Subject: Stepping tilt table for early gait training

We equip rehabilitation wards and need a robotic stepping tilt table. A patient who cannot yet stand is strapped on lying down and raised towards standing. The legs are then moved as in walking, with load on the soles. We expect to sell 150 a year.

Patients weigh up to 135 kg, stand 1,500 to 1,850 mm tall and have thighs 500 to 600 mm round. The table must go from flat to fully upright. Lying flat, its surface must come down to 600 mm for wheelchair transfers and rise to 800 mm for nursing. The hips should also extend by at least 8°.

Each thigh should bend by at least 20°, at up to 60 steps a minute. A straight leg should feel at least 150 N under the sole. A leg that cramps must not be forced. If the power fails, one person must be able to lay the patient flat within 15 seconds, without electricity. Patients also need somewhere to rest their forearms, and this must not obstruct transfers.

The table is wheeled between rooms through 1,100 mm doors, so please stay under 230 kg. It runs from a 230 V socket, through a standard IEC C14 inlet. The therapist works from a 15.6 inch laptop that travels with the table. Our accessories clamp to 25 x 10 mm equipment rail (ISO 19054), which we want on both sides.

Everything is wiped with disinfectant between patients. IEC 60601-1 applies, including its rules on trapped fingers.

We aim for a build cost of about €9,000. How and where it is made is up to you.

# The design

**What has to be carried**

A 135 kg patient weighs 1,324 N. I use 1,350 N as the load case, and it may land on one footplate, on the harness support, on the leg deck or on the pad. A patient who props himself on one forearm gets 660 N. IEC 60601-1 asks for 25 mm between parts that close on each other, so I set 27 mm between frames that pass. That gap fixes the widths from the base rails inwards.

At 150 a year and €9,000 I can't pay for large tools. The frames are sawn steel tube and laser-cut plate, MIG welded in jigs and powder coated. Large covers are folded aluminium or formed ABS. Only small plastic pieces, such as the drive hoods, cuff saddles and forearm shells, get injection moulds. The slow axes use catalogue 24 V medical actuators.

**Getting low enough for a wheelchair**

Telescopic columns are the obvious lift. With the surface at 600 mm, the pad and table take 182 mm above the tilt axis, and the lift frame's rails reach 127 mm below it. That leaves 291 mm to the floor. A two-part column with 200 mm of stroke, plus about 100 mm of ends and overlap, doesn't fit, and three-part columns cost more.

I choose two pairs of parallel arms, 494 mm long, swinging from 8° to 67°. They give 494 × (sin 67° − sin 8°) = 386 mm of lift and a pad surface from 543 to 929 mm. Arms of 450 mm would do for the lying heights, but with the table upright and the foot unit run fully out, they would leave it only 11 mm above the base rails. These leave 52 mm. The rear pair does the lifting. The front pair only keeps the frame level.

At the bottom the arms carry the patient and about 145 kg of table: 280 × 9.81 × 0.494 × cos 8° = 1,340 N m. The 10 kN actuator has a 187 mm lever there, so it gives 1,870 N m. Its shortest lever, 141 mm, comes at the top, where the load's lever is also short. The 60 x 3 mm torque tube would see 92 MPa in torsion if one arm took the whole 1,340 N m.

**Upright, and flat again without power**

The tilt axis lies near the feet, on two 25 mm pins. Flat is the hard position: the patient alone asks 135 × 9.81 × 0.915 = 1,210 N m, and with the table I estimate 1,990 N m. A 10 kN actuator on 221 mm gives 2,210 N m, less about 100 N m from the gas spring. That is only about 6% over an estimate, so it isn't shown to be enough.

A battery can lay the table flat, but a flat battery can't, so I also want a mechanical way. The actuator has a quick release, worked by a red lever on the left side. Fully upright, though, the patient's weight lies in front of the axis and would hold the table up. A 2,000 N gas spring, stronger when nearly shut, pushes back with about 630 N m against the patient's 475 N m. The release is damped to 30 mm/s, so 297 mm of travel takes about 10 s.

The back section hinges at the hip and drops 10° behind the line of the legs. Its actuator gives 8 kN on 121 mm. Someone sitting on the head end puts about 11 kN through it, so I buy one that holds 16 kN at rest.

**Sixty steps a minute**

Hip and knee motors on a leg brace would need four servo axes and careful alignment to each patient. Two axes suit the cost aim better, so I push each thigh from behind. The slow actuators are no use here: at 5 mm/s they need 26 s for a 130 mm stroke, and a step lasts one second.

Each leg gets a 200 W servo, a 2:1 toothed belt and a 20 mm lead ball screw. The nut turns and the screw travels, so motor and bearings don't travel with the leg. A smooth 130 mm stroke in one second peaks at 204 mm/s; the motor's 3,000 rpm gives 500 mm/s. The thrust is 2π × 1.28 N m ÷ 0.02 m = 402 N, or about 340 N after losses. With 15 kg of leg on the cuff, it asks 147 N, plus about 10 N to accelerate it.

Two 16 mm rods in 70 mm ball bushes guide the yoke. The drive swivels and the cuff rocks, both led by the thigh, so neither has to line up with the patient's joints.

For cramps, a pot magnet holds the cuff's 2 mm steel cradle and lets go when the drive pulls on the leg with about 180 N. A switch then stops and brakes both drives, and two check straps with 30 mm of slack catch the knee.

**Loading the sole while the knee bends**

A fixed footplate would block the step, so each plate rides on a two-rod plunger with 70 mm of travel. Its spring has a rate of about 1.9 N/mm. It is compressed 95 mm with the leg straight, which gives 181 N, and 25 mm at the top, which gives about 48 N. A lever locks the plunger for plain standing. The carriage slides on two 25 mm shafts, and hip to sole runs from 793 to 993 mm. With the hip at 0.53 of body height, patients need 795 to about 980 mm. Leg beams and shafts 40 mm shorter would stop the carriage at 953 mm, and the hips of the tallest would lie above the hinge.

**Holding the patient**

A chest belt hangs by two straps from a chromed tube hoop behind the head. Nothing pierces the face of the pad cover, so it has no holes to let liquid in. The forearm supports clamp to the 25 x 10 mm side rails; they fold down and slide towards the head, and for transfers they come off, at one knob each. The bar inside each shell is milled flat to 10 mm, and 660 N at 168 mm bends it to about 280 MPa. Mild steel won't do, so it is 42CrMo4.

The laptop stands on a post at the foot end. It swings 180°, out for work and over the nose for doorways.

**Cables, assembly and service**

The 27 V, 600 W supply, battery and main board sit in a tray at the head end. One trunk cable climbs a lift arm, held by a screwed saddle, and loops past the tilt pivot to a second board under the deck. The laptop's data lead and the leads for handset and stop button run inside the right base rail and the post.

Assembly goes from the floor up: base and electrics, lift, leg frame and tilt actuator. The gas spring goes in with the table flat, where it is fully out and unloaded. Then come leg drives, carriage, back, console, looms and covers, and last the feet, cuffs, pad, harness and forearm supports. The leg drives are built on the bench. Every main pivot pin is held by one screw, and shims beside it take up welding scatter.

**Check against the brief**

- **135 kg patient:** met on paper for lift, 1,870 N m against 1,340 N m. Not shown for tilt when flat: the table's share must be worked out from weighed parts, and a stronger actuator or longer lever fitted if it falls short. The frames still need load tests.
- **Lying height 600 to 800 mm:** met, 543 to 929 mm.
- **Flat to upright, hips extended 8°:** met, 0 to 90° and 10°.
- **Thigh bend 20°:** met. With the cuff's hinge 340 mm from the hip, 130 mm gives about 22°.
- **60 steps a minute:** met on speed and force; endurance to be tested.
- **150 N under a straight leg:** not shown. The spring gives 181 N; upright it also carries about 2.7 kg of plunger and plate, which leaves about 154 N. Its tolerance and the plunger's friction can use up the last 4 N, so it must be made stronger, then tested.
- **Thighs 500 to 600 mm:** met, 450 to 670 mm.
- **Height 1,500 to 1,850 mm:** not shown at the ends of the range. From hip to sole, patients need 795 to about 980 mm and get 793 to 993 mm. Shoes and long legs may use up the 13 mm to spare, and short legs the 2 mm at the other end, so the carriage needs more travel, still to be worked out, and the fit must be tried on patients.
- **Cramp release:** missed in one direction. The magnet lets go when the drive pulls, but when it pushes a stiff leg up, only the motor's current limit holds it back, at up to 440 N. A force sensor under each cuff must stop the drive and back it off, at a push still to be worked out.
- **Flat within 15 s without power:** about 10 s by calculation, to be tested.
- **Forearm rests clear of transfers:** missed by folding alone, as the rims then still stand 74 mm above the pad, beside the hips. Slid to the head end of the rails as well, they leave only about 230 mm of the pad's side free, too little to sit down on. For a transfer, the support on that side must be taken off at its star knob.
- **1,100 mm door:** met at about 915 mm, with the console over the nose. A 900 mm door is too narrow.
- **Under 230 kg:** met on paper. The pieces add up to about 208 kg, and those still missing must stay within the other 22 kg; to be weighed.
- **Laptop, equipment rail and mains lead:** met, with a 450 mm tray, a rail on each side and a C14 inlet. But the laptop charges from its own adapter, which needs a second wall socket. The buyer has yet to say if that will do; if not, the table needs an isolated outlet for it.
- **Disinfection:** missed in part. Hoods and frames wipe down. So do the forearm liners: bare foam would soak up what is spilt on it, so they are sprayed with a polyurethane skin. But the harness, the thigh cuffs and the foot and forearm straps are of fabric and need washing. The pad and head cushion are covered in leather, which disinfectant cracks, and must get coated fabric instead. The electrics hood has no gasket and its cables leave by open notches, so it must not be sprayed. The fabrics must get a coated, wipeable face, with buckles for hook and loop, and the whole electrics bay, with the vents in its rear panel, must be made splash-proof. Air must still reach the 600 W supply and the lead battery, so the bay's heat is to be tested.
- **IEC 60601-1:** missed as long as the foot unit can crush a foot, or the hoop a hand, as told below. The rest is to be tested.
- **€9,000:** not costed; the parts must be priced before release. Sawn and laser-cut frames, catalogue actuators, few moulds and two servos instead of four serve it.

Some weak spots remain. Only the controller keeps the foot box off the base rails, and the hoop off the electrics hood; there is no mechanical stop. Pressure-sensitive edges under the hoop, under the box and under the plunger rods, which hang up to 45 mm lower, must cut the drives before a hand or foot is crushed. How thick and soft they must be, for the way that lift, tilt, recline and leg length run on, is still to be worked out. Nothing forces staff to swing the console out before folding the right forearm support; an interlock must. Upright and at full lift, the hoop stands about 2,620 mm above the floor, which a low ceiling may not allow. The buyer must give the lowest one, and the controller keep the hoop below it. The chest belt closes to about 1,050 mm and, loose, could let a slim patient fall. So each table comes with a second harness, whose belt closes from 750 to 1,060 mm. Staff must pick the one that fits, chests under 750 mm need padding, and the fit is to be tried on patients.

**Open points**

The model that follows lacks the second harness, the force sensors under the cuffs, the pressure-sensitive edges under the foot unit and hoop, the stronger foot springs, the longer carriage travel, the console's interlock, the wipeable fabrics with their buckles, the coated fabric on pad and head cushion, and the splash-proof electrics bay. All of them are needed before release.

design.py (build123d, millimetres) builds the pieces and their assembly, and ends with product, the parts list, where each made piece names the folder of its shop programs. Part 1 of 6:

FILE: design.py
"""Robotic stepping tilt table for early gait training."""
import math
from collections import defaultdict
from contextlib import contextmanager

from build123d import *


# ---- Stock and threads
WALL, TUBE_R, PLATE, TAB, SHEET = 2.5, 5, 10, 6, 2
PITCH = {3: 0.5, 4: 0.7, 5: 0.8, 6: 1, 8: 1.25, 10: 1.5, 16: 2}
CLEAR = {3: 3.4, 4: 4.5, 5: 5.5, 6: 6.6, 8: 9, 10: 11}
LEAD_IN, SINK_D = 0.5, 13.44  # chamfer; countersink for ISO 10642 M6
CRUSH_D = {6: 12, 8: 14, 10: 18}  # by screw: sleeves and bosses welded into tubes
NUT_HOLE, NUT_SINK = 7, 9  # flush M5 rivet nuts in the tubes
RIM_GAP = 0.5  # under the trimmed rim of a hood that stands on pillars
CROWN = 0.1  # a hood drawn over a plug stays this much thicker on top
FINGER_GAP = 27  # between frames that pass or close on each other; IEC 60601-1 asks for 25
END_PLAY = 0.55  # the play of a clevis pin takes up welding and paint
COVER_GAP, COVER_SHIM = 2, 20  # a side, between a bent sheet and the welded frame that it spans; slotted shims fill it at the screws
CLINCH_HOLE = 6.4  # for M5 clinch nuts
SADDLE_H, SADDLE_FOOT, SADDLE_SCREW = 8, 2.5, 12  # screwed cable tie saddles
DOWEL_SEAT = {4: 3.99, 5: 4.98, 8: 7.98}  # reamed P7, for m6 dowels in aluminium
RUN = 0.04  # play of an f7 pin, taken off the pin

# ---- Pose
TILT = 80
LIFT_SLOPE, LIFT_RANGE = 47, (8, 67)  # of the lift arms; 386 mm of lift
SIDES = {"right": -1, "left": 1}  # the patient's
SWIVEL = {"right": 5, "left": -6}
THIGH = {"right": 115, "left": 8}
PLUNGE = {"right": 50, "left": 0}
ANKLE = {"right": 7.5, "left": 15}
ARM_X = {"right": -1113, "left": -1068}
PATIENT_HIP = (-777, 260)  # the joint that the strapped thigh turns about, from the tilt axis

# ---- Base, from the middle of the floor under it
RAIL_W, RAIL_H, RAIL_WALL, RAIL_Y, RAIL_Z = 50, 100, 2, 345, 195
RAIL_IN, RAIL_OUT, RAIL_LOW, RAIL_TOP = RAIL_Y - RAIL_W / 2, RAIL_Y + RAIL_W / 2, RAIL_Z - RAIL_H / 2, RAIL_Z + RAIL_H / 2
BASE_REAR, RAIL_END, NOSE_X = -1200, 1070, 1130
REAR_TIE_X, MID_TIE_X, FRONT_TIE_X, REAR_TIE_WALL = -950, -325, 995, 1.5  # only the middle tie carries an actuator
NOSE_T, NOSE_R, NOSE_RIM = 4, 55, 8
NOSE_SCREW_Y, NOSE_SCREW_Z = (-250, 0, 250), 20  # in a lip behind the tie
CASTOR_X, CASTOR_D, CASTOR_TRAIL = (-950, 1025), 125, 42
BOSS_D, BOSS_L, BOSS_TIP, BOSS_FLANGE, CASTOR_THREAD = 24.8, 42, 15.8, (34, 4), 30
CASTOR_H = RAIL_LOW - BOSS_FLANGE[1]
CASTOR_AXLE = (CASTOR_TRAIL, 0, CASTOR_D / 2 - CASTOR_H)
HOOD_L, HOOD_W, HOOD_H, HOOD_T = 250, 740, 63, 3
HOOD_X, HOOD_PILLARS = BASE_REAR - SHEET + HOOD_L / 2, [(x, y) for x in (-75, 75) for y in (-335, 335)]
BAY_X, BAY_L, BAY_Z, BAY_FLANGE, BAY_SCREW_X = -1088, 220, 152, 58, (-1178, -998)
SUPPLY_AT, SUPPLY_HOLES = (-1080, 105), [(x, y) for x in (-25, 25) for y in (-75, 75)]
BATTERY_AT, BATTERY, BATTERY_SCREW, BATTERY_LUG = (-1088, 265), (150, 66, 94), 88, 4
MAIN_AT, MAIN_BOARD = (-1125, -195), (130, 190)
BOARD_T, BOARD_INSET, BOARD_LIFT = 1.6, 5, 6
HOOD_EXITS, RAIL_ENTRY_X, GROMMET_HOLE = (-165, -213), -1060, 25
EARTH_AT, RING_T = {"inlet": (-92, 0), "supply": (10, 30), "table": (-92, 30)}, 1  # on the rear panel, masked from the powder
INLET_Y, INLET_CUT, INLET_SCREW = -45, (47.5, 27.5), 20  # IEC 60320 C14 with switch and fuse

# ---- Lift
ARM_L, SWING_X, TORQUE_D, TORQUE_WALL = 494, (-845, -95), 60, 3
ARM_EYE_R, GUIDE_TUBE, GUIDE_TUBE_AT = 23, (40, 2), (50, -22)
ARM_Y = RAIL_IN - FINGER_GAP - PLATE  # inner face of a lift arm
CRANK_L, CRANK_LEAD, LIFT_Y, LIFT_ANCHOR = 190, 43, -120, (-405, 170)
CLEVIS, LUG_R, EYE_BIG, EYE_SMALL, TAB_R = 33, 18, 12.2, 10.2, 12
LIFT_W, LIFT_H, LIFT_DROP, LIFT_ENDS, LIFT_TIE_X = 40, 60, -97, (-1005, -120), -880  # from the tilt axis
LIFT_PIN_X = [x - SWING_X[1] - 218 for x in SWING_X]
LIFT_IN = ARM_Y - FINGER_GAP - LIFT_W
MAST_Y = LIFT_IN + LIFT_W / 2
TILT_ANCHOR, ANCHOR_TUBE_AT, ANCHOR_TUBE = (-120, -195), (-235, -245), (50, 4)
PIN_D, PIN_SEAT, PIN_FLANGE, PIN_KEEPER, PIN_BOSS = 20, 23, 50, 20, 28
TILT_PIN_D, TILT_SEAT, TILT_FLANGE, TILT_KEEPER, TILT_BOSS = 25, 28, 56, 23, 34
FLANGE_T, PIN_REACH, PULLER_THREAD = 4, 12, 18
PIVOT_ROOM, SHIM_T, BOSS_PLAY = 4, 2.3, 0.5  # a bush's flange and a pack of shims, chosen to suit the welded widths, fill the room
BOSS_OUT = FINGER_GAP - PIVOT_ROOM
GAS_L, GAS_STROKE, GAS_TUBE, GAS_ROD, GAS_EYE, GAS_NECK = 695, 260, (28, 368), 14, (20, 12), 32
GAS_ANCHOR_X, GAS_EYE_AT, GAS_Y = -435, (255, -18), LIFT_IN - FINGER_GAP - GAS_ROD / 2  # on the left lift rail, and on the left leg beam
RAIL_STUD_D, BEAM_STUD_D, STUD_THREAD, STUD_BEVEL, STUD_PLAY = 20, 25, 16, 2, 0.25
SHOULDER_SCREWS = {6: (10, 5, 9.5, 10, 4.5), 10: (16, 8, 13, 16, 7)}  # ISO 7379 by shoulder: its length, thread, thread length, head, head height

# ---- Table: x toward the feet and z toward the patient, from the tilt axis
BEAM_W, BEAM_H, BEAM_IN, BEAM_ENDS = 40, 80, MAST_Y + PLATE / 2 + FINGER_GAP, (-765, 320)
BEAM_OUT = BEAM_IN + BEAM_W
HEAD_TIE_X, KNEE_TIE_X, END_T = -645, -270, 4
TILT_EYE, RECLINE_ANCHOR, RECLINE_EYE = (-600, -50), (-690, -70), (-1048, 20)
RELEASE_AT, RELEASE_SCREW_X, RELEASE_PIVOT, RELEASE_SWING, RELEASE_FOOT, BOWDEN_HOLE = (-580, 29), (-25, 170), 30, 20, 4, 8  # on the left side
RELEASE_L, RELEASE_R, RELEASE_SPACER = 120, 6, (10, 8)  # the spacers stand on the beam, through the deck
DECK_ENDS, DECK_T, DECK_TOP, DECK_LOW, DECK_R = (-745, 324), 3, 75, -43, 14
DECK_OUT, DECK_SCREWS = BEAM_OUT + COVER_GAP + DECK_T, [(x, -25) for x in (-700, -400, -100, 210)]
RIB, RIB_X, BEARER_Y = DECK_TOP - DECK_T - BEAM_H / 2, -40, (50, 200)  # square tubes under the deck
STRIP_W, STRIP_T, LONG_STRIP, SHORT_STRIP = 34, 1.5, (-743, -45, 4), (128, 290, 58)  # from x, to x, at z
SHAFT_D, SHAFT_Y, SHAFT_Z, SHAFT_FLOAT = 25, 200, 17, 1  # the left shaft lies in slots and finds the carriage's spacing
SHAFT_X = KNEE_TIE_X - BEAM_W / 2 + WALL
LENGTH_ANCHOR_X, LENGTH_EYE_X, LENGTH_RANGE = -228, 192, (-50, 150)  # 793 to 993 from hip to sole
SHELF_Y, SHELF_L, SHELF_W, SHELF_Z, SHELF_SCREW, TABLE_BOARD = -105, 190, 130, -36, (45, 0), (160, 125)
TABLE_BOARD_X, SHELF_LEDGE = 105, 35  # from the knee tie; the loom lands on the ledge
CUP_X, CUP, CUP_T, CUP_SCREW_Y, CUP_DRAIN = -440, (290, 96, 108), 2.5, 35, 8
DECK_EXIT, GLAND_D, GLAND_H, SHELF_EARTH = (-80, -73), 20, 27, (-25, 0)

# ---- Back section
HIP, BACK_TUBE, BACK_R = (-777, 77), 40, 120
BACK_IN = BEAM_IN + PIVOT_ROOM
BACK_Y, BACK_OUT = BACK_IN + BACK_TUBE / 2, BACK_IN + BACK_TUBE
BACK_LEG, BACK_SLANT, BACK_TAPER = 790, 215, 19  # leg and slant from corner to corner, degrees
BACK_END, BACK_TIE_X = HIP[0] + 25, (-1080, -1490)
BACK_TIE_W, BACK_TIE_WALL = 60, 2  # laid flat, against the thrust of the recline actuator
BACK_LOW, PAD_LOW = HIP[1] - BACK_TUBE / 2, HIP[1] + BACK_TUBE / 2
PAD_FOOT, PAD_SHOULDER, PAD_HEAD, PAD_W, PAD_HEAD_W, PAD_T, PAD_EDGE = -676, -1510, -1786, 600, 390, 85, 28
PAD_TOP, PLY, SKIN, PAD_DRAFT, PAD_SCREW_Y = PAD_LOW + PAD_T, 12, 1, 3, 150
HOOP_D, HOOP_WALL, HOOP_Y, HOOP_R, HOOP_KNEE, HOOP_RISE, HOOP_ANGLE = 25, 3, 220, 50, -1785, 143, 60
HOOP_START, HOOP_Z = BACK_TIE_X[0] + 30, BACK_LOW - HOOP_D / 2
HOOP_TOP = (HOOP_KNEE - HOOP_RISE * math.cos(math.radians(HOOP_ANGLE)), HOOP_Z + HOOP_RISE * math.sin(math.radians(HOOP_ANGLE)))
SIDE_RAIL, SIDE_RAIL_ENDS, SIDE_RAIL_Y = (25, 10), (-1580, -807), 335  # ISO 19054 equipment rail
STANDOFF_X, STANDOFF_D, BOSS_THREAD, STEM = (-1500, -830), 16, 15, (14, 82)
BELT_X, BELT_W, BELT_DEEP, BELT_T, BELT_R = (-1187, -957), 360, 243, 4, 70
WEB_T, WEB_WIDE, WEB_NARROW, WEB_LIGHT = 2, 50, 38, 25
TURN_BACK, TURN_R, BUCKLE_L, BUCKLE_TURN = 9, 3.2, 64, 16.5  # a strap turns round a bar and lies this far over itself
STRAP_Y, STRAP_SKEW, GROIN_AT, GROIN_SKEW = 143, 5, (-1000, 92), 12
SHOULDER, CHEST_X = (405, 179), 635  # where a suspension strap turns, from the hoop
HEAD_CUSHION, HEAD_CUSHION_R, HEAD_CUSHION_X, HIP_CUSHION, HIP_CUSHION_X = (230, 160, 34), 45, -1590, (150, 510, 4), -782
CHEST_BUCKLE_X, GROIN_BUCKLE_X, TAB_L, SPARE = 708, 100, 98, {"chest": 270, "groin": 190, "hip": 190}  # what is left to let each strap out by
HIP_STRAP_L, HIP_STRAP_SLOPE, HIP_SLIDE, BAND_X, FLANK_Y = 215, 32, 95, -1028, (BELT_W + WEB_T) / 2
ANCHOR_AT, ANCHOR_Y, ANCHOR_EYE = (-838, 80), FLANK_Y + TURN_BACK / 2, 75  # the harness hooks to straps that go round the pad's foot to the frame
ANCHOR_LUG, ANCHOR_SCREW, STRAP_PLATE, RING_REACH, HOOK_REACH = (28, 50), 9, (44, 24, 3), 28, 60

# ---- Leg drive: z along the screw and x toward the feet, from the swivel axis
DRIVE_AT, DRIVE_Y, SWIVEL_RANGE, STROKE = (-466, 45), 105, (-8, 18), 130
CHEEK_ROOT, CHEEK_HAUNCH = BEAM_H - 2 * TUBE_R, 28  # the release cable passes in front of the haunch
BLOCK, ROD_X, ROD_D, BALL_BUSH, LONG_BUSH = (150, 90, 40), 55, 16, (28, 37), 70
NUT_BEARING, STUB, SWIVEL_PIN_R, STOP_PIN = (25, 47, 12), (15, 16), ROD_X, 8
THRUST_T, DISC_H, DRAG_PLATE = 1.5, 1.5, (34, 4)  # each of the two disc springs is 2.15 high when free
BLOCK_TOP, MOTOR_PLATE_T, MOTOR_X, MOTOR_PCD, DRIVE_ENDS = BLOCK[2] / 2, 5, 108.3, 70, (-104, 143)  # 108.3 suits a 400 mm belt
PLATE_SCREWS = [(x, y) for x in (-36, 36) for y in (-33, 33)]
DRIVE_HOOD_H, DRIVE_HOOD_SCREWS = 57.5, [(-52, 35), (68, -35), (-61, -18), (61, 18)]  # two screws, then two buffers
DRIVE_HOOD_R, DRIVE_GAP, WIPER_W, WIPER_T = (112, 150), 3, 15, 3  # tail and nose are arcs about the swivel, so the gap to the deck never opens
DRIVE_HOOD_LOW, DRIVE_HOOD_DRAFT = -22, 1
HUB_D, HUB_STEP, HUB_TOP, PULLEY_Z, PULLEY_W, PULLEY_BIG, PULLEY_SMALL = 50, 27, 60, 28, 18, 75.25, 37.05
SET_SCREW_L, SET_SCREW_Z, BELT_TAKE_UP = 8, 53, 3
NUT_D, NUT_L, NUT_PCD, NUT_ANGLES, SCREW_LEAD, SCREW_L, SCREW_END = 32, 28, 42, (30, 150, 210, 330), 20, 215, 12
YOKE, LOW_BUFFER, BUFFER_T, TIE_T, YOKE_SINK = (136, 45, 20), (15, 20), 6, 4, 8
BELLOWS, BELLOWS_FOLD, BELLOWS_FOLDS, BELLOWS_COLLAR = (164, 78, 21), 10, 8, 3
VENT, VENT_X = (20, 5), (18, 27, 36)  # the bellows breathes through slots in the hood, which are too narrow for a finger
SEAT_PIVOT, SEAT_H, SEAT_T, SEAT_RIM, SEAT_RANGE, SEAT_HOLE = 13, 30, 4, 13, 30, 6.1
MAGNET_D, MAGNET_T, MAGNET_WEB, PEG_D, PEG_X = 32, 6, 3, 6, 25
YOKE_LOW = BLOCK_TOP + MOTOR_PLATE_T + DRIVE_HOOD_H + LOW_BUFFER[1]
GUIDE_L = YOKE_LOW + BLOCK_TOP + BUFFER_T + STROKE
CUFF_W, CUFF_H, CUFF_L, CUFF_T, CUFF_R = 146, 150, 70, 4, 56
CUFF_MIDDLE = SEAT_H + SHEET + CUFF_H / 2
CRADLE_FLAT, CRADLE_R, CRADLE_WRAP = CUFF_W / 2 - CUFF_R, 70, 35  # so open that a thigh 205 across lies on its face, clear of the edges
CUFF_LOOP_W, CUFF_LOOP_ANGLES, CHECK_Y, CHECK_SLACK = 12, (15, 50), (CUFF_W + WEB_T) / 2, 30
SWITCH, SWITCH_ANGLE, SWITCH_EXIT = (32, 20, 8), 20, (-575, 18)

# ---- Foot unit
BOX_X, BOX_Z, BOX_R, BOX_Y = (120, 300), (6, 250), 25, DECK_OUT + COVER_GAP
BOX_LOW, BOX_FLOOR_T, BOX_FLANGE, BOX_SCREW_Z, UPRIGHT_SLOT = DECK_TOP + 4, 1.5, 22, 13, 14  # the floor skims the deck too closely for a finger
FOOT_BEAM_X, FOOT_BEAM_Z, FOOT_WALL = 186, BOX_Z[1] - SHEET - BEAM_W / 2, 3
SLEEVE_X, SLEEVE = 26, (38, 26, 140)  # the tube, which is reamed after welding
UPRIGHT_NECK, EAR_BOLTS, EAR_SHIM = (124, 168), [(146, 105), (160, 184), (212, 184)], 1
PEDAL_AT, PEDAL_Y = (114, 365), 110
# Pedal: x toward the toes and z toward the head, from the ankle pivot
ANKLE_RANGE, PLUNGER_TRAVEL, PLUNGER_X, PLUNGER_PAD = 16, 70, 38, 4
INDEX_R, INDEX_HOLE, INDEX_TOE, INDEX_HEEL, INDEX_PIN_L = 46, 6.1, (-15, 0, 15), (-7.5, 7.5), 57  # a pin sets the plate's angle
ROCKER, ROCKER_LOW, ROCKER_SINK, CELL, CELL_END_X, CELL_TOP_X = (112, 36, 30), 12, 6, (86, 36, 20), 35, 14
FORK_T, FORK_GAP, FORK_R, FORK_L, FORK_TOP = 5, 39, 7.5, 112, 20
FORK_RISE = FORK_R - math.sqrt(FORK_R ** 2 - (FORK_R - (FORK_GAP - ROCKER[1]) / 2) ** 2)  # of the bend, under the rocker's edge
FORK_FLOOR = -(FORK_RISE + ROCKER[0] / 2 * math.sin(math.radians(ANKLE_RANGE)) + ROCKER_LOW * math.cos(math.radians(ANKLE_RANGE)))
BAR_W, BAR_H, BAR_ENDS, BAR_TOP = 50, 55, (BOX_Z[1] - SHEET - PEDAL_AT[1], 60), FORK_FLOOR - FORK_T - PLUNGER_PAD
BAR_BOLT_X, BAR_BOLT_Y, LOCK_DEPTH, LOCK_GAP = 170, 12, 46, 0.3
LOCK_SLEEVE, LOCK_BORE, GUIDE_SCREWS = (22, 2 * (BAR_H - BALL_BUSH[1])), ROD_D + 0.1, [(-22, -18), (22, 18)]
SPRING_D, SPRING_WIRE, SPRING_COILS, SPRING_FREE, SPRING_POCKET, SPRING_BORE = 38, 3.5, 19, 203, 104, 40  # shot peened, 50 to 185 N
SOLE_ENDS, SOLE_W, SOLE_T, TREAD_T, HEEL_R, TOE_R = (-125, 150), 116, 8, 2, 50, 30
SOLE_Z = ROCKER[2] - ROCKER_LOW + CELL[2]
HEEL_SCREW_X, HEEL_END, HEEL_Z, HEEL_WASHER = (-70, -42), -32, (-4, 36), (4.3, 12, 1)  # two screws a side and one behind
INSTEP_SLOPE, INSTEP_SCREW_X, INSTEP_HEM, INSTEP_STRIP = 24, (-8, 37, 82), 6.5, (120, 12, 2)  # a steel strip clamps the cloth's bound edge
LEVER_ANGLE = {"right": 192, "left": 290}

# ---- Arm supports: from the fold pivot
CLAMP_ENDS, CLAMP_W, CLAMP_T, JAW_T, JAW_SINK, THUMB_AT = (-75, 40), 60, 35, 5, 20, (-22, 5.5)
JAW_SCREWS = [(x, y) for x in (-62, 28) for y in (-21.5, 21.5)]
FOLD_PIVOT_D, FOLD_PIVOT_HEAD, FOLD_FLANGE, FOLD_THREAD = 15, (20, 3), 1, 21  # the bracket turns on it in a flanged bush
FOLD_LOCK_AT, FOLD_LOCK_D, FOLD_LOCK_STROKE, FOLD_LOCK_H, FOLD_BUSH = (-60, 0), 10, 10, 20, (15, 12)  # an M16 x 1.5 index plunger, whose pin enters a DIN 179 bush
FOLD_PIN_R, FOLD_RANGE, FOLD_STUD, FOLD_HUB_D = 30, 90, 20, 40
BRACKET_L, BRACKET_RISE, BRACKET_HUB = 135, 90, 22
SOCKET_D, SOCKET_H, SOCKET_SLOT, SOCKET_BAR_Z = 55, 45, 7, 24
ARM_BAR_D, ARM_BAR_ENDS, ARM_BAR_FLAT, ARM_BAR_ROOT, SHELL_SCREW_X = 25, (-24, 300), 10, 3, (100, 285)  # milled flat inside the shell
SHELL_ENDS, SHELL_W, SHELL_R, SHELL_T, SHELL_RIM, SHELL_DRAFT = (32, 372), 110, 40, 3, (72, 54), 2
SHELL_LOW, LINER_T, SHELL_STRAP_X = -ARM_BAR_FLAT / 2 - SHELL_T, 12, 235

# ---- Console: from the post's axis
POST_AT, POST_D, POST_ENDS, POST_SOCKET_D, POST_BOLT_Z = (900, -412), 45, (RAIL_TOP, 1025), 100, (-11, 37)
CONSOLE_TURN, CONSOLE_SWING = -17, 180  # it swings outward, and on to lie over the nose for doorways
POST_FOOT_L, POST_FOOT_BORE, POST_SPIGOT, POST_SLOT = 73, 37, (40.6, 15), 10  # the lower bolt's tip runs in the slot as keeper and stop
POST_ENTRY_Z, POST_WELL = -35, 38  # the leads come in under the post's foot, and twist along the post
POST_KNOB_Z, POST_KNOB_ANGLE, POST_BORE = 85, 225, POST_D + 0.4
POST_EXIT_Z, POST_EXIT_D, LINER, LEADS_D = 915, 20, (20, 25), 9.8  # the leads run inside the rail and the post, and are gripped where they enter and leave
TRAY_Z, TRAY_X, TRAY_Y, TRAY_LIP, TRAY_ARM_ENDS = 958, (-425, 25), (-350, -60), 25, (-335, 40)
MAT_T = 4
HOLDER_SCREW_Y, PENDANT_AT, HANDSET_AT = (-50, -120), (52, -32), (44, -98)
PENDANT_D, PENDANT_L, PENDANT_NECK = 28, 105, (24, 20)

X, Y, Z = Vector(1, 0, 0), Vector(0, 1, 0), Vector(0, 0, 1)
UP, DOWN = (Align.CENTER, Align.CENTER, Align.MIN), (Align.CENTER, Align.CENTER, Align.MAX)


def polar(r, degrees, about=(0, 0)):
    return about[0] + r * math.cos(math.radians(degrees)), about[1] + r * math.sin(math.radians(degrees))


ARM_TIP = polar(ARM_L, LIFT_SLOPE, (SWING_X[1], RAIL_Z))
TILT_AXIS = (ARM_TIP[0] - LIFT_PIN_X[1], ARM_TIP[1] - LIFT_DROP)
MOTOR_SCREWS = [polar(MOTOR_PCD / 2, a, (MOTOR_X, 0)) for a in (45, 135, 225, 315)]
NUT_SCREWS = [polar(NUT_PCD / 2, a) for a in NUT_ANGLES]
PAD_SCREWS = [(x, s * PAD_SCREW_Y) for x in BACK_TIE_X for s in (-1, 1)]
CUP_SCREWS = [(0, s * DRIVE_Y + y, -BEAM_H / 2) for s in (-1, 1) for y in (-CUP_SCREW_Y, CUP_SCREW_Y)]
RELEASE_SCREWS = [(RELEASE_AT[0] + x, RELEASE_AT[1]) for x in RELEASE_SCREW_X]
# By tube: where each rivet nut lies, and which way it faces
RIVET_NUTS = {
    **{f"Base rail {side}": [*(((x + PIN_KEEPER, s * RAIL_W / 2, 0), Y * s) for x in SWING_X), *(((x, -s * RAIL_W / 2, 0), Y * -s) for x in BAY_SCREW_X),
                             *(((HOOD_X + x, y - s * RAIL_Y, RAIL_H / 2), Z) for x, y in HOOD_PILLARS if y * s > 0)] for side, s in SIDES.items()},
    **{f"Leg beam {side}": [((x, s * BEAM_W / 2, z), Y * s) for x, z in [(0, -TILT_KEEPER), *DECK_SCREWS, *RELEASE_SCREWS * (s > 0)]] for side, s in SIDES.items()},
    "Nose tie": [((-RAIL_W / 2, y, NOSE_SCREW_Z), -X) for y in NOSE_SCREW_Y],
    **{f"Lift rail {side}": [((x + PIN_KEEPER, -s * LIFT_W / 2, 0), Y * -s) for x in LIFT_PIN_X] for side, s in SIDES.items()},
    "Hip tie": [(p, -Z) for p in CUP_SCREWS],
    "Knee tie": [*((p, -Z) for p in CUP_SCREWS), *(((BEAM_W / 2, SHELF_Y + s * SHELF_SCREW[0], SHELF_SCREW[1]), X) for s in (-1, 1))],
    "Back frame": [((HIP[0] - PIN_KEEPER, s * BACK_OUT, 0), Y * s) for s in (-1, 1)],
    "Foot beam": [((0, y, BEAM_W / 2), Z) for y in NOSE_SCREW_Y],
    "Tray arm": [((12, y, LIFT_W / 2), Z) for y in HOLDER_SCREW_Y]}
# By piece: where each cable saddle stands, which way it faces, and which way the cable runs
SADDLES = {
    "Rear tie": [*(((10, y, RAIL_H / 2), Z, X) for y in HOOD_EXITS), ((RAIL_W / 2, HOOD_EXITS[1] - 20, -28), X, Z)],
    "Base rail right": [((x, RAIL_W / 2, -35), Y, X) for x in (-720, -580)],
    "Lift arm": [((ARM_L / 2, 0, 0), -Z, X)],
    "Lift tie": [((0, 30 - LIFT_IN, -LIFT_W / 2), -Z, X)],
    "Lift rail right": [((x, LIFT_W / 2, 0), Y, X) for x in range(-750, -300, 140)],
    "Mast": [((-175, -165, 0), -Z, X)],
    "Board shelf": [((SHELF_L - 15, 13 - SHELF_W / 2 - SHELF_LEDGE, SHELF_Z), Z, X)],
    "Knee tie": [((0, y, BEAM_H / 2), Z, X) for y in (-DRIVE_Y - 115, DRIVE_Y - 115, -36, SWITCH_EXIT[1])],
    "Hip tie": [((5, 0, BEAM_H / 2), Z, X)]}
TAPPED_SADDLES = ("Lift arm", "Mast")  # thick plates; thin walls take rivet nuts


def board_holes(size):
    """Mounting holes of a board, from its middle: the corners and the middle of the long sides."""
    x, y = size[0] / 2 - BOARD_INSET, size[1] / 2 - BOARD_INSET
    return [(a, b) for a in (-x, x) for b in (-y, y)] + ([(0, -y), (0, y)] if x > y else [(-x, 0), (x, 0)])


def shifted(points, by):
    return [(x + by[0], y + by[1]) for x, y in points]


# ================================================================ Sketches and features
def path(corners, closed=False):
    """A wire through (point, radius) corners."""
    points, n, runs = [Vector(p) for p, _ in corners], len(corners), []
    for k, (p, (_, r)) in enumerate(zip(points, corners)):
        if not r:
            runs.append((p, None, p))
            continue
        a, b = (points[k - 1] - p).normalized(), (points[(k + 1) % n] - p).normalized()
        half = math.acos(a.dot(b)) / 2
        runs.append((p + a * (r / math.tan(half)), p + (a + b).normalized() * (r / math.sin(half) - r), p + b * (r / math.tan(half))))
    edges = []
    for k, (start, middle, end) in enumerate(runs):
        if middle is not None:
            edges.append(Edge.make_three_point_arc(start, middle, end))
        if (closed or k < n - 1) and (runs[(k + 1) % n][0] - end).length > 1e-6:
            edges.append(Edge.make_line(end, runs[(k + 1) % n][0]))
    return Wire(edges)


def outline(*corners):
    """A face through (x, y) or (x, y, radius) corners."""
    if sum(a[0] * b[1] - a[1] * b[0] for a, b in zip(corners, corners[1:] + corners[:1])) < 0:
        corners = corners[::-1]
    return Face(path([(c[:2], c[2] if len(c) > 2 else 0) for c in corners], closed=True))


def oblong(x0, x1, y0, y1, r=0):
    return outline((x0, y0, r), (x1, y0, r), (x1, y1, r), (x0, y1, r))


def link(*circles):
    """The face inside a belt laid anticlockwise round (x, y, radius) circles."""
    leave = []
    for (x, y, r), (u, v, s) in zip(circles, circles[1:] + circles[:1]):
        leave.append(math.degrees(math.atan2(v - y, u - x) - math.acos((r - s) / math.hypot(u - x, v - y))))
    edges = []
    for k, (x, y, r) in enumerate(circles):
        a, b, (u, v, s) = leave[k - 1], leave[k], circles[(k + 1) % len(circles)]
        edges.append(Edge.make_three_point_arc(*(polar(r, t, (x, y)) for t in (a, a + (b - a) % 360 / 2, b))))
        edges.append(Edge.make_line(polar(r, b, (x, y)), polar(s, b, (u, v))))
    return Face(Wire(edges))


def band(t, *corners):
    """The edge-on section of a bent strip, t thick, whose middle runs through (x, y, radius) corners."""
    points, left, right = [Vector(c[:2]) for c in corners], [], []
    for k, (p, c) in enumerate(zip(points, corners)):
        a = (p - points[k - 1] if k else points[1] - p).normalized()
        b = (points[k + 1] - p).normalized() if k < len(points) - 1 else a
        out = Z.cross(a + b) * (t / 2 / (1 + a.dot(b)))
        turn = math.copysign(t / 2, a.cross(b).Z)
        left.append(((p + out).X, (p + out).Y, c[2] - turn if len(c) > 2 else 0))
        right.append(((p - out).X, (p - out).Y, c[2] + turn if len(c) > 2 else 0))
    return outline(*left, *right[::-1])


def arc_slot(about, r, start, end, width):
    """A curved slot whose ends stop a pin of STOP_PIN at the angles start and end."""
    short = math.degrees((width - STOP_PIN) / 2 / r)
    a, b, h = start + short, end - short, width / 2
    at = lambda radius, angle: polar(radius, angle, about)
    return Face(Wire([Edge.make_three_point_arc(at(r + h, a), at(r + h, (a + b) / 2), at(r + h, b)),
                      Edge.make_three_point_arc(at(r + h, b), polar(h, b + 90, at(r, b)), at(r - h, b)),
                      Edge.make_three_point_arc(at(r - h, b), at(r - h, (a + b) / 2), at(r - h, a)),
                      Edge.make_three_point_arc(at(r - h, a), polar(h, a - 90, at(r, a)), at(r + h, a))]))


def tube_section(w, h, wall=WALL):
    with BuildSketch() as section:
        RectangleRounded(w, h, 2 * wall)
        RectangleRounded(w - 2 * wall, h - 2 * wall, wall, mode=Mode.SUBTRACT)
    return section.sketch


def along_x(section, x0, x1, mode=Mode.ADD):
    """Extrudes a (y, z) section."""
    extrude(Plane.YZ.offset(x0) * section, x1 - x0, dir=X, mode=mode)


def along_y(section, y0, y1, mode=Mode.ADD):
    """Extrudes an (x, z) section."""
    extrude(Plane.XZ.offset(-y0) * section, y1 - y0, dir=Y, mode=mode)


def along_z(section, z0, z1, mode=Mode.ADD):
    """Extrudes an (x, y) section."""
    extrude(Plane.XY.offset(z0) * section, z1 - z0, dir=Z, mode=mode)


def turned(*corners, mode=Mode.ADD):
    """Revolves a (radius, z) profile."""
    revolve(Plane.XZ * outline(*corners), Axis.Z, mode=mode)


def on(point, way=Z, x=None):
    return Plane(Vector(point), x_dir=x, z_dir=way).location


def round_bar(d, points, way, length, mode=Mode.ADD):
    with Locations(*[on(p, way) for p in points]):
        Cylinder(d / 2, length, align=UP, mode=mode)


def drill(d, points, way, depth):
    round_bar(d, points, way, depth, Mode.SUBTRACT)


def countersink(d, points, way):
    with Locations(*[on(p, way) for p in points]):
        Cone(d / 2, 0, d / 2, align=UP, mode=Mode.SUBTRACT)


def seat(d, points, way, depth):
    """A reamed or bored hole with its lead-in."""
    drill(d, points, way, depth)
    with Locations(*[on(p, way) for p in points]):
        Cone(d / 2 + LEAD_IN, d / 2 - LEAD_IN, 2 * LEAD_IN, align=UP, mode=Mode.SUBTRACT)


def tap(d, points, way, depth):
    """A blind tapped hole, drilled three pitches deeper."""
    core, deep = d - PITCH[d], depth + 3 * PITCH[d]
    drill(d, points, way, depth)
    drill(core, points, way, deep)
    with Locations(*[on(Vector(p) + way * deep, way) for p in points]):
        Cone(core / 2, 0, 0.3 * core, align=UP, mode=Mode.SUBTRACT)


def rivet_nut_holes(tube, wall=WALL):
    for p, out in RIVET_NUTS[tube]:
        drill(NUT_HOLE, [p], -out, wall)
        countersink(NUT_SINK, [p], -out)


def saddle_holes(piece, wall=WALL):
    for p, out, along in SADDLES[piece]:
        at = [Vector(p) - along * SADDLE_SCREW]
        if piece in TAPPED_SADDLES:
            drill(5, at, -out, wall)
        else:
            drill(NUT_HOLE, at, -out, wall)
            countersink(NUT_SINK, at, -out)


def at_z(points, z):
    return [(x, y, z) for x, y in points]


def at_y(points, y):
    return [(x, y, z) for x, z in points]


# ================================================================ Base
def base_rail(side):
    outer, inward = SIDES[side] * RAIL_W / 2, Y * -SIDES[side]
    with BuildPart() as rail:
        along_x(tube_section(RAIL_W, RAIL_H, RAIL_WALL), BASE_REAR, RAIL_END)
        drill(PIN_D, [(x, outer, 0) for x in SWING_X], inward, RAIL_WALL)
        drill(PIN_BOSS + BOSS_PLAY, [(x, -outer, 0) for x in SWING_X], -inward, RAIL_WALL)
        drill(BOSS_D + 0.2, [(x, 0, -RAIL_H / 2) for x in CASTOR_X], Z, RAIL_WALL)
        drill(BOSS_TIP + 0.2, [(x, 0, RAIL_H / 2) for x in CASTOR_X], -Z, RAIL_WALL)
        rivet_nut_holes(f"Base rail {side}", RAIL_WALL)
        if side == "right":
            drill(CLEAR[8], [(POST_AT[0], outer, z) for z in POST_BOLT_Z], inward, RAIL_WALL)
            drill(CRUSH_D[8] + 0.2, [(POST_AT[0], -outer, z) for z in POST_BOLT_Z], -inward, RAIL_WALL)
            drill(LINER[0] + 0.5, [(POST_AT[0], outer, POST_ENTRY_Z)], inward, RAIL_WALL)
            drill(GROMMET_HOLE, [(RAIL_ENTRY_X, 0, RAIL_H / 2)], -Z, RAIL_WALL)
            saddle_holes("Base rail right", RAIL_WALL)
    return rail.part


def make_base_rail_right():
    return base_rail("right")


def make_base_rail_left():
    return base_rail("left")


def crush_sleeve(screw, long):
    """Goes through a tube's near wall, at z = 0, and bears on its far one."""
    with BuildPart() as sleeve:
        Cylinder(CRUSH_D[screw] / 2, long, align=DOWN)
        drill(CLEAR[screw], [(0, 0)], -Z, long)
    return sleeve.part


def make_rail_sleeve():
    return crush_sleeve(8, RAIL_W - RAIL_WALL)


def pivot_boss(d, pin, inside):
    """Goes through a tube's near wall, at z = 0, bears on its far one, and stands out across the finger gap"""
    long = inside + BOSS_OUT
    with BuildPart() as boss:
        round_bar(d, [(0, 0, -inside)], Z, long)
        drill(pin, [(0, 0, -inside)], Z, long)
    return boss.part


def make_base_boss():
    return pivot_boss(PIN_BOSS, PIN_D, RAIL_W - RAIL_WALL)


def make_base_tie():
    with BuildPart() as tie:
        along_y(tube_section(RAIL_W, RAIL_H), -RAIL_IN, RAIL_IN)
    return tie.part


def make_rear_tie():
    with BuildPart() as tie:
        along_y(tube_section(RAIL_W, RAIL_H, REAR_TIE_WALL), -RAIL_IN, RAIL_IN)
        saddle_holes("Rear tie", REAR_TIE_WALL)
    return tie.part


def make_nose_tie():
    with BuildPart() as tie:
        along_y(tube_section(RAIL_W, RAIL_H, RAIL_WALL), -RAIL_IN, RAIL_IN)
        rivet_nut_holes("Nose tie", RAIL_WALL)
    return tie.part


def make_rear_panel():
    with BuildPart() as panel:
        along_z(oblong(-RAIL_OUT, RAIL_OUT, -RAIL_H / 2, RAIL_H / 2, 2 * RAIL_WALL), 0, SHEET)
        with BuildSketch():
            with Locations((INLET_Y, 0)):
                RectangleRounded(*INLET_CUT, 1)
            with Locations((-190, 0), (170, 0)):
                with GridLocations(12, 0, 14, 1):
                    SlotOverall(50, 4, rotation=90)  # vents
        extrude(amount=SHEET, mode=Mode.SUBTRACT)
        drill(CLEAR[3], [(INLET_Y, s * INLET_SCREW) for s in (-1, 1)], Z, SHEET)
        drill(4, EARTH_AT.values(), Z, SHEET)
    return panel.part


BOSS_OUTSIDE = [(BOSS_TIP / 2 - 1, RAIL_H), (BOSS_TIP / 2, RAIL_H - 1), (BOSS_TIP / 2, BOSS_L + 4), (BOSS_D / 2, BOSS_L), (BOSS_D / 2, 0), (BOSS_FLANGE[0] / 2, 0)]


def make_castor_boss():
    """Welded into both walls of the rail."""
    flange, t = BOSS_FLANGE
    with BuildPart() as boss:
        turned((0, RAIL_H), *BOSS_OUTSIDE, (flange / 2, -t), (0, -t))
        tap(16, [(0, 0, -t)], Z, CASTOR_THREAD)
    return boss.part


def make_base_lug():
    reach = MID_TIE_X - RAIL_H / 2 - LIFT_ANCHOR[0]
    with BuildPart() as lug:
        along_z(outline((-LUG_R, -LUG_R, LUG_R), (reach, -LUG_R), (reach, LUG_R), (-LUG_R, LUG_R, LUG_R)), 0, PLATE)
        drill(EYE_BIG, [(0, 0)], Z, PLATE)
    return lug.part


def make_nose_cover():
    top, rear, front, half = (RAIL_H + NOSE_T) / 2, -(RAIL_W + NOSE_T) / 2, NOSE_X - FRONT_TIE_X - NOSE_T / 2, RAIL_OUT - NOSE_RIM - 0.5
    with BuildPart() as cover:
        along_y(band(NOSE_T, (rear, 0), (rear, top, 2 * RAIL_WALL + NOSE_T / 2), (front, top, NOSE_R - NOSE_T / 2), (front, -RAIL_H / 2)), -half, half)
        for s in (-1, 1):
            along_z(oblong(rear - NOSE_T, 2 * RAIL_WALL - RAIL_W / 2, s * (RAIL_IN - 6), s * half), 0, RAIL_H, Mode.SUBTRACT)
        drill(CLEAR[5], [(-RAIL_W / 2, y, NOSE_SCREW_Z) for y in NOSE_SCREW_Y], -X, NOSE_T)
    return cover.part


def nose_cap(side):
    """Plugs the rail's end and carries the nose cover; its rim closes the cover's side."""
    long, half, h = NOSE_X - RAIL_END, RAIL_W / 2, RAIL_H / 2
    plug_y, plug_z = half - RAIL_WALL - 0.4, h - RAIL_WALL - 0.4
    with BuildPart() as cap:
        along_y(outline((0, -h), (long - NOSE_T - 0.3, -h), (long - NOSE_T - 0.3, h - 0.3, NOSE_R - NOSE_T), (0, h - 0.3)), -half, half)
        along_y(outline((0, -h), (long, -h), (long, h + NOSE_T, NOSE_R), (0, h + NOSE_T)), *sorted((side * half, side * (half - NOSE_RIM))))
        along_x(oblong(-plug_y, plug_y, -plug_z, plug_z, 4), -22, 0)
        chamfer(cap.faces().sort_by(Axis.X)[0].edges(), 1)
        along_y(outline((-22, 6 - h), (long - 8, 6 - h), (long - 8, h - 6, NOSE_R - 8), (-22, h - 6)), 6 - half, half - 6, Mode.SUBTRACT)
    return cap.part


def make_nose_cap_right():
    return nose_cap(-1)


def make_nose_cap_left():
    return nose_cap(1)


def tub(length, width, height, corner, edge, inset=0, draft=4):
    """The solid form of a drawn cover, inset from its outside."""
    lean = (height - inset) * math.tan(math.radians(draft))
    with BuildPart() as form:
        with BuildSketch():
            RectangleRounded(length - 2 * inset, width - 2 * inset, corner - inset)
        with BuildSketch(Plane.XY.offset(height - inset)):
            RectangleRounded(length - 2 * (inset + lean), width - 2 * (inset + lean), corner - inset - lean)
        loft(ruled=True)
        fillet(form.edges().group_by(Axis.Z)[-1], edge - inset)
    return form.part


def hood_form(inset):
    return tub(HOOD_L, HOOD_W, HOOD_H, 22, 12, inset)


def make_electrics_hood():
    outside, inside = hood_form(0), hood_form(HOOD_T)
    with BuildPart() as hood:
        add(outside)
        add(inside, mode=Mode.SUBTRACT)
        split(bisect_by=Plane.XY.offset(RIM_GAP))
        drill(CLEAR[6], at_z(HOOD_PILLARS, HOOD_H), -Z, HOOD_T)
        drill(24, [(HOOD_L / 2, y, 9) for y in HOOD_EXITS], -X, 10)  # cables leave
    return hood.part


def make_electrics_tray():
    """In the base's x and y, with the floor's top at z = 0"""
    y = RAIL_IN - COVER_GAP - SHEET / 2
    with BuildPart() as tray:
        along_x(band(SHEET, (-y, BAY_FLANGE), (-y, -SHEET / 2, 3), (y, -SHEET / 2, 3), (y, BAY_FLANGE)), BAY_X - BAY_L / 2, BAY_X + BAY_L / 2)
        drill(CLEAR[6], [(x, -RAIL_IN, RAIL_Z - BAY_Z) for x in BAY_SCREW_X], Y, 2 * RAIL_IN)
        drill(CLEAR[4], shifted(SUPPLY_HOLES, SUPPLY_AT), -Z, SHEET)
        drill(CLINCH_HOLE, shifted([(-BATTERY_SCREW, 0), (BATTERY_SCREW, 0)], BATTERY_AT), -Z, SHEET)
        drill(4.2, shifted(board_holes(MAIN_BOARD), MAIN_AT), -Z, SHEET)
    return tray.part


def bare_board(size):
    with BuildPart() as board:
        Box(*size, BOARD_T, align=UP)
        drill(3.2, board_holes(size), Z, BOARD_T)
    return board.part


def make_main_board():
    return bare_board(MAIN_BOARD)


def make_table_board():
    return bare_board(TABLE_BOARD)


# ================================================================ Lift
def cross_tube(d, wall, half):
    with BuildPart() as tube:
        round_bar(d, [(0, -half, 0)], Y, 2 * half)
        drill(d - 2 * wall, [(0, -half, 0)], Y, 2 * half)
    return tube.part


def make_torque_tube():
    return cross_tube(TORQUE_D, TORQUE_WALL, ARM_Y)


def make_guide_tube():
    return cross_tube(*GUIDE_TUBE, ARM_Y)


def make_lift_arm():
    with BuildPart() as arm:
        along_z(link((0, 0, 37), (ARM_L, 0, ARM_EYE_R)), 0, PLATE)
        drill(PIN_SEAT, [(0, 0), (ARM_L, 0)], Z, PLATE)
        saddle_holes("Lift arm", PLATE)
    return arm.part


def make_guide_arm():
    """Only keeps the lift frame level, and so carries no moment. Its cross tube lies low, clear of the lift rails."""
    with BuildPart() as arm:
        along_z(link((0, 0, 20), (ARM_L, 0, 20)), 0, PLATE)
        round_bar(GUIDE_TUBE[0] + 10, [GUIDE_TUBE_AT], Z, PLATE)
        fillet(arm.edges().filter_by(Axis.Z).filter_by_position(Axis.X, 1, ARM_L / 2).filter_by_position(Axis.Y, -20.1, -19.9), 10)
        drill(PIN_SEAT, [(0, 0), (ARM_L, 0)], Z, PLATE)
    return arm.part


def make_lift_crank():
    with BuildPart() as crank:
        along_z(link((0, 0, 42), (CRANK_L, 0, LUG_R)), 0, PLATE)
        drill(TORQUE_D + 0.4, [(0, 0)], Z, PLATE)
        drill(EYE_BIG, [(CRANK_L, 0)], Z, PLATE)
    return crank.part


def lift_rail(side):
    outer, inward = SIDES[side] * LIFT_W / 2, Y * -SIDES[side]
    with BuildPart() as rail:
        along_x(tube_section(LIFT_W, LIFT_H), *LIFT_ENDS)
        drill(PIN_BOSS + BOSS_PLAY, [(x, outer, 0) for x in LIFT_PIN_X], inward, WALL)
        drill(PIN_D, [(x, -outer, 0) for x in LIFT_PIN_X], -inward, WALL)
        rivet_nut_holes(f"Lift rail {side}")
        if side == "right":
            saddle_holes("Lift rail right")
        else:
            drill(RAIL_STUD_D + STUD_PLAY, [(GAS_ANCHOR_X, outer, 0)], inward, LIFT_W)
    return rail.part


def make_lift_rail_right():
    return lift_rail("right")


def make_lift_rail_left():
    return lift_rail("left")


def make_lift_rail_cap():
    with BuildPart() as cap:
        along_z(oblong(1 - LIFT_W / 2, LIFT_W / 2 - 1, 1 - LIFT_H / 2, LIFT_H / 2 - 1, TUBE_R - 1), 0, SHEET)
    return cap.part


def make_lift_boss():
    return pivot_boss(PIN_BOSS, PIN_D, LIFT_W - WALL)


STUD_FACE = GAS_Y + SHOULDER_SCREWS[10][0] / 2


def spring_stud(d, far_face):
    """Goes through a tube and is welded all round to both its walls: by a fillet at the near one, and flush in the bevel at the far one.
    An eye of the gas spring lies on its face, at z = 0."""
    r, end = d / 2, STUD_FACE - far_face
    with BuildPart() as stud:
        turned((0, 0), (r, 0), (r, end + STUD_BEVEL), (r - STUD_BEVEL, end), (0, end))
        tap(8, [(0, 0, 0)], -Z, STUD_THREAD)
    return stud.part


def make_rail_stud():
    return spring_stud(RAIL_STUD_D, LIFT_IN + LIFT_W)


def make_beam_stud():
    return spring_stud(BEAM_STUD_D, BEAM_OUT)


def make_lift_tie():
    with BuildPart() as tie:
        along_y(tube_section(LIFT_W, LIFT_W), -LIFT_IN, LIFT_IN)
        saddle_holes("Lift tie")
    return tie.part


def make_mast():
    """Its jaws are welded on the top and the underside of the lift rail."""
    jaw, end, half = LIFT_PIN_X[1], LIFT_ENDS[1] + SHEET, LIFT_H / 2
    (x, z), top, low = ANCHOR_TUBE_AT, LIFT_DROP + half, LIFT_DROP - half - BOSS_PLAY
    with BuildPart() as mast:
        along_z(outline((0, 36, 28), (-170, top + 20, 60), (jaw, top + 12, 8), (jaw, top), (end, top, 1), (end, low, 1), (jaw, low), (jaw, low - 30, 40),
                        (x - 42, z - 10, 28), (x + 10, z - 44, 28), (end + 10, low - 18, 100), (end + 55, top - 12, 80), (44, -8, 28)), 0, PLATE)
        drill(TILT_SEAT, [(0, 0)], Z, PLATE)
        saddle_holes("Mast", PLATE)
    return mast.part


def make_anchor_tube():
    return cross_tube(*ANCHOR_TUBE, MAST_Y - PLATE / 2)


def make_anchor_lug():
    """Reaches round under the actuator's gearbox."""
    knee = (TILT_ANCHOR[0], ANCHOR_TUBE_AT[1] - 2, 20)
    with BuildPart() as lug:
        along_z(link((*TILT_ANCHOR, LUG_R), knee), 0, PLATE)
        along_z(link(knee, (*ANCHOR_TUBE_AT, ANCHOR_TUBE[0] / 2 + 8)), 0, PLATE)
        fillet(lug.edges().filter_by(Axis.Z).sort_by_distance((knee[0] - 20, knee[1] + 23, 0))[0], 6)
        drill(ANCHOR_TUBE[0] + 0.4, [ANCHOR_TUBE_AT], Z, PLATE)
        drill(EYE_BIG, [TILT_ANCHOR], Z, PLATE)
    return lug.part

def flanged_pin(d, grip, flange, keeper, puller=False):
    r, long = (d - RUN) / 2, grip + PIN_REACH
    with BuildPart() as pin:
        turned((0, -long), (r - 1, -long), (r, 1 - long), (r, 0), (flange / 2, 0), (flange / 2, FLANGE_T - LEAD_IN), (flange / 2 - LEAD_IN, FLANGE_T), (0, FLANGE_T))
        drill(CLEAR[5], [(keeper, 0)], Z, FLANGE_T)
        if puller:
            tap(10, [(0, 0, FLANGE_T)], -Z, PULLER_THREAD)
    return pin.part


def make_base_pin():
    return flanged_pin(PIN_D, RAIL_W + FINGER_GAP, PIN_FLANGE, PIN_KEEPER)


def make_lift_pin():
    return flanged_pin(PIN_D, LIFT_W + FINGER_GAP, PIN_FLANGE, PIN_KEEPER)


def make_frame_pin():
    return flanged_pin(PIN_D, BACK_TUBE + PIVOT_ROOM, PIN_FLANGE, PIN_KEEPER, puller=True)


def make_tilt_pin():
    return flanged_pin(TILT_PIN_D, BEAM_W + FINGER_GAP, TILT_FLANGE, TILT_KEEPER)


# ================================================================ Leg section
def leg_beam(side):
    outer, inward = SIDES[side] * BEAM_W / 2, Y * -SIDES[side]
    with BuildPart() as beam:
        along_x(tube_section(BEAM_W, BEAM_H), *BEAM_ENDS)
        drill(TILT_PIN_D, [(0, outer, 0)], inward, WALL)
        drill(TILT_BOSS + BOSS_PLAY, [(0, -outer, 0)], -inward, WALL)
        rivet_nut_holes(f"Leg beam {side}")
        if side == "left":
            drill(BEAM_STUD_D + STUD_PLAY, at_y([GAS_EYE_AT], outer), inward, BEAM_W)
            drill(BOWDEN_HOLE, at_y([RELEASE_AT], outer), inward, BEAM_W)
    return beam.part


def make_leg_beam_right():
    return leg_beam("right")


def make_leg_beam_left():
    return leg_beam("left")


def make_tilt_boss():
    return pivot_boss(TILT_BOSS, TILT_PIN_D, BEAM_W - WALL)


def shaft_slot(width):
    return link((SHAFT_Y - SHAFT_FLOAT, SHAFT_Z, width / 2), (SHAFT_Y + SHAFT_FLOAT, SHAFT_Z, width / 2))


def make_hip_tie():
    with BuildPart() as tie:
        along_y(tube_section(BEAM_W, BEAM_H), -BEAM_IN, BEAM_IN)
        rivet_nut_holes("Hip tie")
        saddle_holes("Hip tie")
    return tie.part


def make_knee_tie():
    with BuildPart() as tie:
        along_y(tube_section(BEAM_W, BEAM_H), -BEAM_IN, BEAM_IN)
        rivet_nut_holes("Knee tie")
        saddle_holes("Knee tie")
        drill(SHAFT_D, [(BEAM_W / 2, -SHAFT_Y, SHAFT_Z)], -X, WALL)
        along_x(shaft_slot(SHAFT_D + RUN), BEAM_W / 2 - WALL, BEAM_W / 2, Mode.SUBTRACT)
        drill(8 + 2 * SHAFT_FLOAT, [(-BEAM_W / 2, s * SHAFT_Y, SHAFT_Z) for s in (-1, 1)], X, WALL)
    return tie.part


def make_end_plate():
    top = DECK_TOP - DECK_T
    with BuildPart() as plate:
        along_z(outline((-BEAM_OUT + 1, -BEAM_H / 2, 5), (BEAM_OUT - 1, -BEAM_H / 2, 5), (BEAM_OUT - 1, top, DECK_R), (-BEAM_OUT + 1, top, DECK_R)), 0, END_T)
        along_z(oblong(-168, 168, SHAFT_Z - 30, SHAFT_Z + 30, 15), 0, END_T, Mode.SUBTRACT)  # the carriage yoke passes
        drill(SHAFT_D, [(-SHAFT_Y, SHAFT_Z)], Z, END_T)
        along_z(shaft_slot(SHAFT_D + 0.2), 0, END_T, Mode.SUBTRACT)
    return plate.part


def make_tilt_lug():
    (x, z), face = TILT_EYE, HEAD_TIE_X + BEAM_W / 2
    with BuildPart() as lug:
        along_z(outline((face, z - LUG_R, 8), (x + LUG_R, z - LUG_R, LUG_R), (x + LUG_R, z + 25, 20), (face + 10, 32, 3), (face, 32)), 0, PLATE)
        drill(EYE_BIG, [TILT_EYE], Z, PLATE)
    return lug.part


def make_recline_tab():
    """Welded across the back and the underside of the hip tie."""
    (x, z), face, low = RECLINE_ANCHOR, HEAD_TIE_X - BEAM_W / 2, -BEAM_H / 2
    with BuildPart() as tab:
        along_z(outline((x - TAB_R, z - TAB_R, TAB_R), (face + 5, z - TAB_R, 20), (face + 35, low - 12, 5), (face + 35, low), (face, low, 3), (face, 34), (face - 8, 34, 4),
                        (face - 20, low - 4, 10), (x - TAB_R, z + 6, TAB_R)), 0, TAB)
        drill(EYE_SMALL, [RECLINE_ANCHOR], Z, TAB)
    return tab.part


def make_length_tab():
    reach = KNEE_TIE_X + BEAM_W / 2 - LENGTH_ANCHOR_X
    with BuildPart() as tab:
        along_z(outline((reach, -30), (reach + 8, -TAB_R), (TAB_R, -TAB_R, TAB_R), (TAB_R, TAB_R, TAB_R), (reach + 8, TAB_R), (reach, 30)), 0, TAB)
        drill(EYE_SMALL, [(0, 0)], Z, TAB)
    return tab.part


def make_hip_lug():
    with BuildPart() as lug:
        along_z(link((*HIP, 19), (-740, 0, 22), (-706, 0, 22)), 0, PLATE)
        drill(PIN_SEAT, [HIP], Z, PLATE)
    return lug.part


def make_drive_cheek():
    """Carries a leg drive, and the deck beside its opening; its root spans the hip tie from corner to corner."""
    face, z, top = HEAD_TIE_X + BEAM_W / 2 - DRIVE_AT[0], DRIVE_AT[1], DECK_TOP - DECK_T - DRIVE_AT[1]
    low = -CHEEK_ROOT / 2 - z
    with BuildPart() as cheek:
        along_z(outline((face, low), (face + CHEEK_HAUNCH, low + CHEEK_HAUNCH, 20), (20, -24, 16), (20, top, 6), (-62, top, 30), (face, low + CHEEK_ROOT)), 0, PLATE)
        along_z(outline((face + PLATE, -45, 8), (-70, -30, 8), (-70, 13, 8), (face + PLATE, -17, 8)), 0, PLATE, Mode.SUBTRACT)
        drill(STUB[0] + 2, [(0, 0)], Z, PLATE)
        along_z(arc_slot((0, 0), SWIVEL_PIN_R, 180 + SWIVEL_RANGE[0], 180 + SWIVEL_RANGE[1], 10), 0, PLATE, Mode.SUBTRACT)
    return cheek.part


def drive_opening(z, gap):
    """The drive hood's outline at the table's height z, with a gap all round."""
    tail, nose = (math.sqrt(r ** 2 - (z - DRIVE_AT[1]) ** 2) + gap for r in DRIVE_HOOD_R)
    side = BLOCK[1] / 2 + gap - (z - DRIVE_AT[1] - BLOCK_TOP) * math.tan(math.radians(DRIVE_HOOD_DRAFT))
    return oblong(-tail, nose, -side, side, 4 + gap)


def make_deck():
    y, z = DECK_OUT - DECK_T / 2, DECK_TOP - DECK_T / 2
    with BuildPart() as deck:
        along_x(band(DECK_T, (-y, DECK_LOW), (-y, z, DECK_R - DECK_T / 2), (y, z, DECK_R - DECK_T / 2), (y, DECK_LOW)), *DECK_ENDS)
        for s in (-1, 1):
            along_z(Pos(DRIVE_AT[0], s * DRIVE_Y) * drive_opening(DECK_TOP - DECK_T, DRIVE_GAP), z - 2, z + 2, Mode.SUBTRACT)
            along_z(oblong(UPRIGHT_NECK[0] + LENGTH_RANGE[0] - FINGER_GAP, DECK_ENDS[1] + 10, s * SHAFT_Y - UPRIGHT_SLOT / 2, s * SHAFT_Y + UPRIGHT_SLOT / 2, 6), z - 2, z + 2, Mode.SUBTRACT)  # carriage upright
        drill(GLAND_D + 0.3, at_z([DECK_EXIT, SWITCH_EXIT], DECK_TOP), -Z, DECK_T)
        drill(CLEAR[6], at_y(DECK_SCREWS, -y - 2), Y, 2 * y + 4)
        drill(RELEASE_SPACER[0] + 2, at_y([*RELEASE_SCREWS, RELEASE_AT], DECK_OUT), -Y, DECK_T)
        along_y(link((0, 0, TILT_FLANGE / 2 + 2), (0, DECK_LOW - 1, TILT_FLANGE / 2 + 2)), -y - 2, y + 2, Mode.SUBTRACT)
    return deck.part


def deck_tube(y0, y1):
    """Bonded under the deck, it rests on the frame"""
    with BuildPart() as tube:
        along_y(tube_section(RIB, RIB, SHEET), y0, y1)
    return tube.part


def make_deck_rib():
    return deck_tube(DECK_R - BEAM_OUT, BEAM_OUT - DECK_R)


def make_deck_bearer():
    return deck_tube(*BEARER_Y)


def make_drive_wiper():
    """Seals the deck round a leg drive"""
    with BuildPart() as wiper:
        along_z(drive_opening(DECK_TOP + WIPER_T, WIPER_W), 0, WIPER_T)
        along_z(drive_opening(DECK_TOP + WIPER_T / 2, -0.3), 0, WIPER_T, Mode.SUBTRACT)
    return wiper.part


def bumper_strip(x0, x1, _):
    with BuildPart() as strip:
        along_z(oblong((x0 - x1) / 2, (x1 - x0) / 2, -STRIP_W / 2, STRIP_W / 2, 4), 0, STRIP_T)
    return strip.part


def make_deck_bumper():
    return bumper_strip(*LONG_STRIP)


def make_foot_bumper():
    return bumper_strip(*SHORT_STRIP)


CUP_FLANGE = (HEAD_TIE_X - 16 - CUP_X, KNEE_TIE_X + 16 - CUP_X, -CUP[1] / 2 - 4, CUP[1] / 2 + 4)


def cup_form(inset):
    return tub(*CUP, 32, 16, inset)


def make_rear_drive_cover():
    """Covers the tail of a leg drive"""
    outside, inside = cup_form(0), cup_form(CUP_T)
    with BuildPart() as cover:
        along_z(oblong(*CUP_FLANGE), 0, CUP_T)
        add(outside)
        add(inside, mode=Mode.SUBTRACT)
        drill(CLEAR[6], [(x - CUP_X, s * CUP_SCREW_Y, CUP_T) for x in (HEAD_TIE_X, KNEE_TIE_X) for s in (-1, 1)], -Z, CUP_T)
        drill(CUP_DRAIN, [(CUP[0] / 2 - 32, 0, CUP[2])], -Z, CUP_T)
    return cover.part


def make_board_shelf():
    with BuildPart() as shelf:
        along_y(band(SHEET, (1, 12), (1, SHELF_Z - 1, 3), (SHELF_L, SHELF_Z - 1)), -SHELF_W / 2 - SHELF_LEDGE, SHELF_W / 2)
        along_z(oblong(-10, 15, -SHELF_W, -SHELF_W / 2, 3), SHELF_Z - SHEET, 12, Mode.SUBTRACT)  # clears the carriage shaft
        saddle_holes("Board shelf", SHEET)
        drill(CLEAR[5], [(0, s * SHELF_SCREW[0], SHELF_SCREW[1]) for s in (-1, 1)], X, SHEET)
        drill(4, [(0, *SHELF_EARTH)], X, SHEET)
        drill(4.2, at_z(shifted(board_holes(TABLE_BOARD), (TABLE_BOARD_X, 0)), SHELF_Z), -Z, SHEET)
    return shelf.part
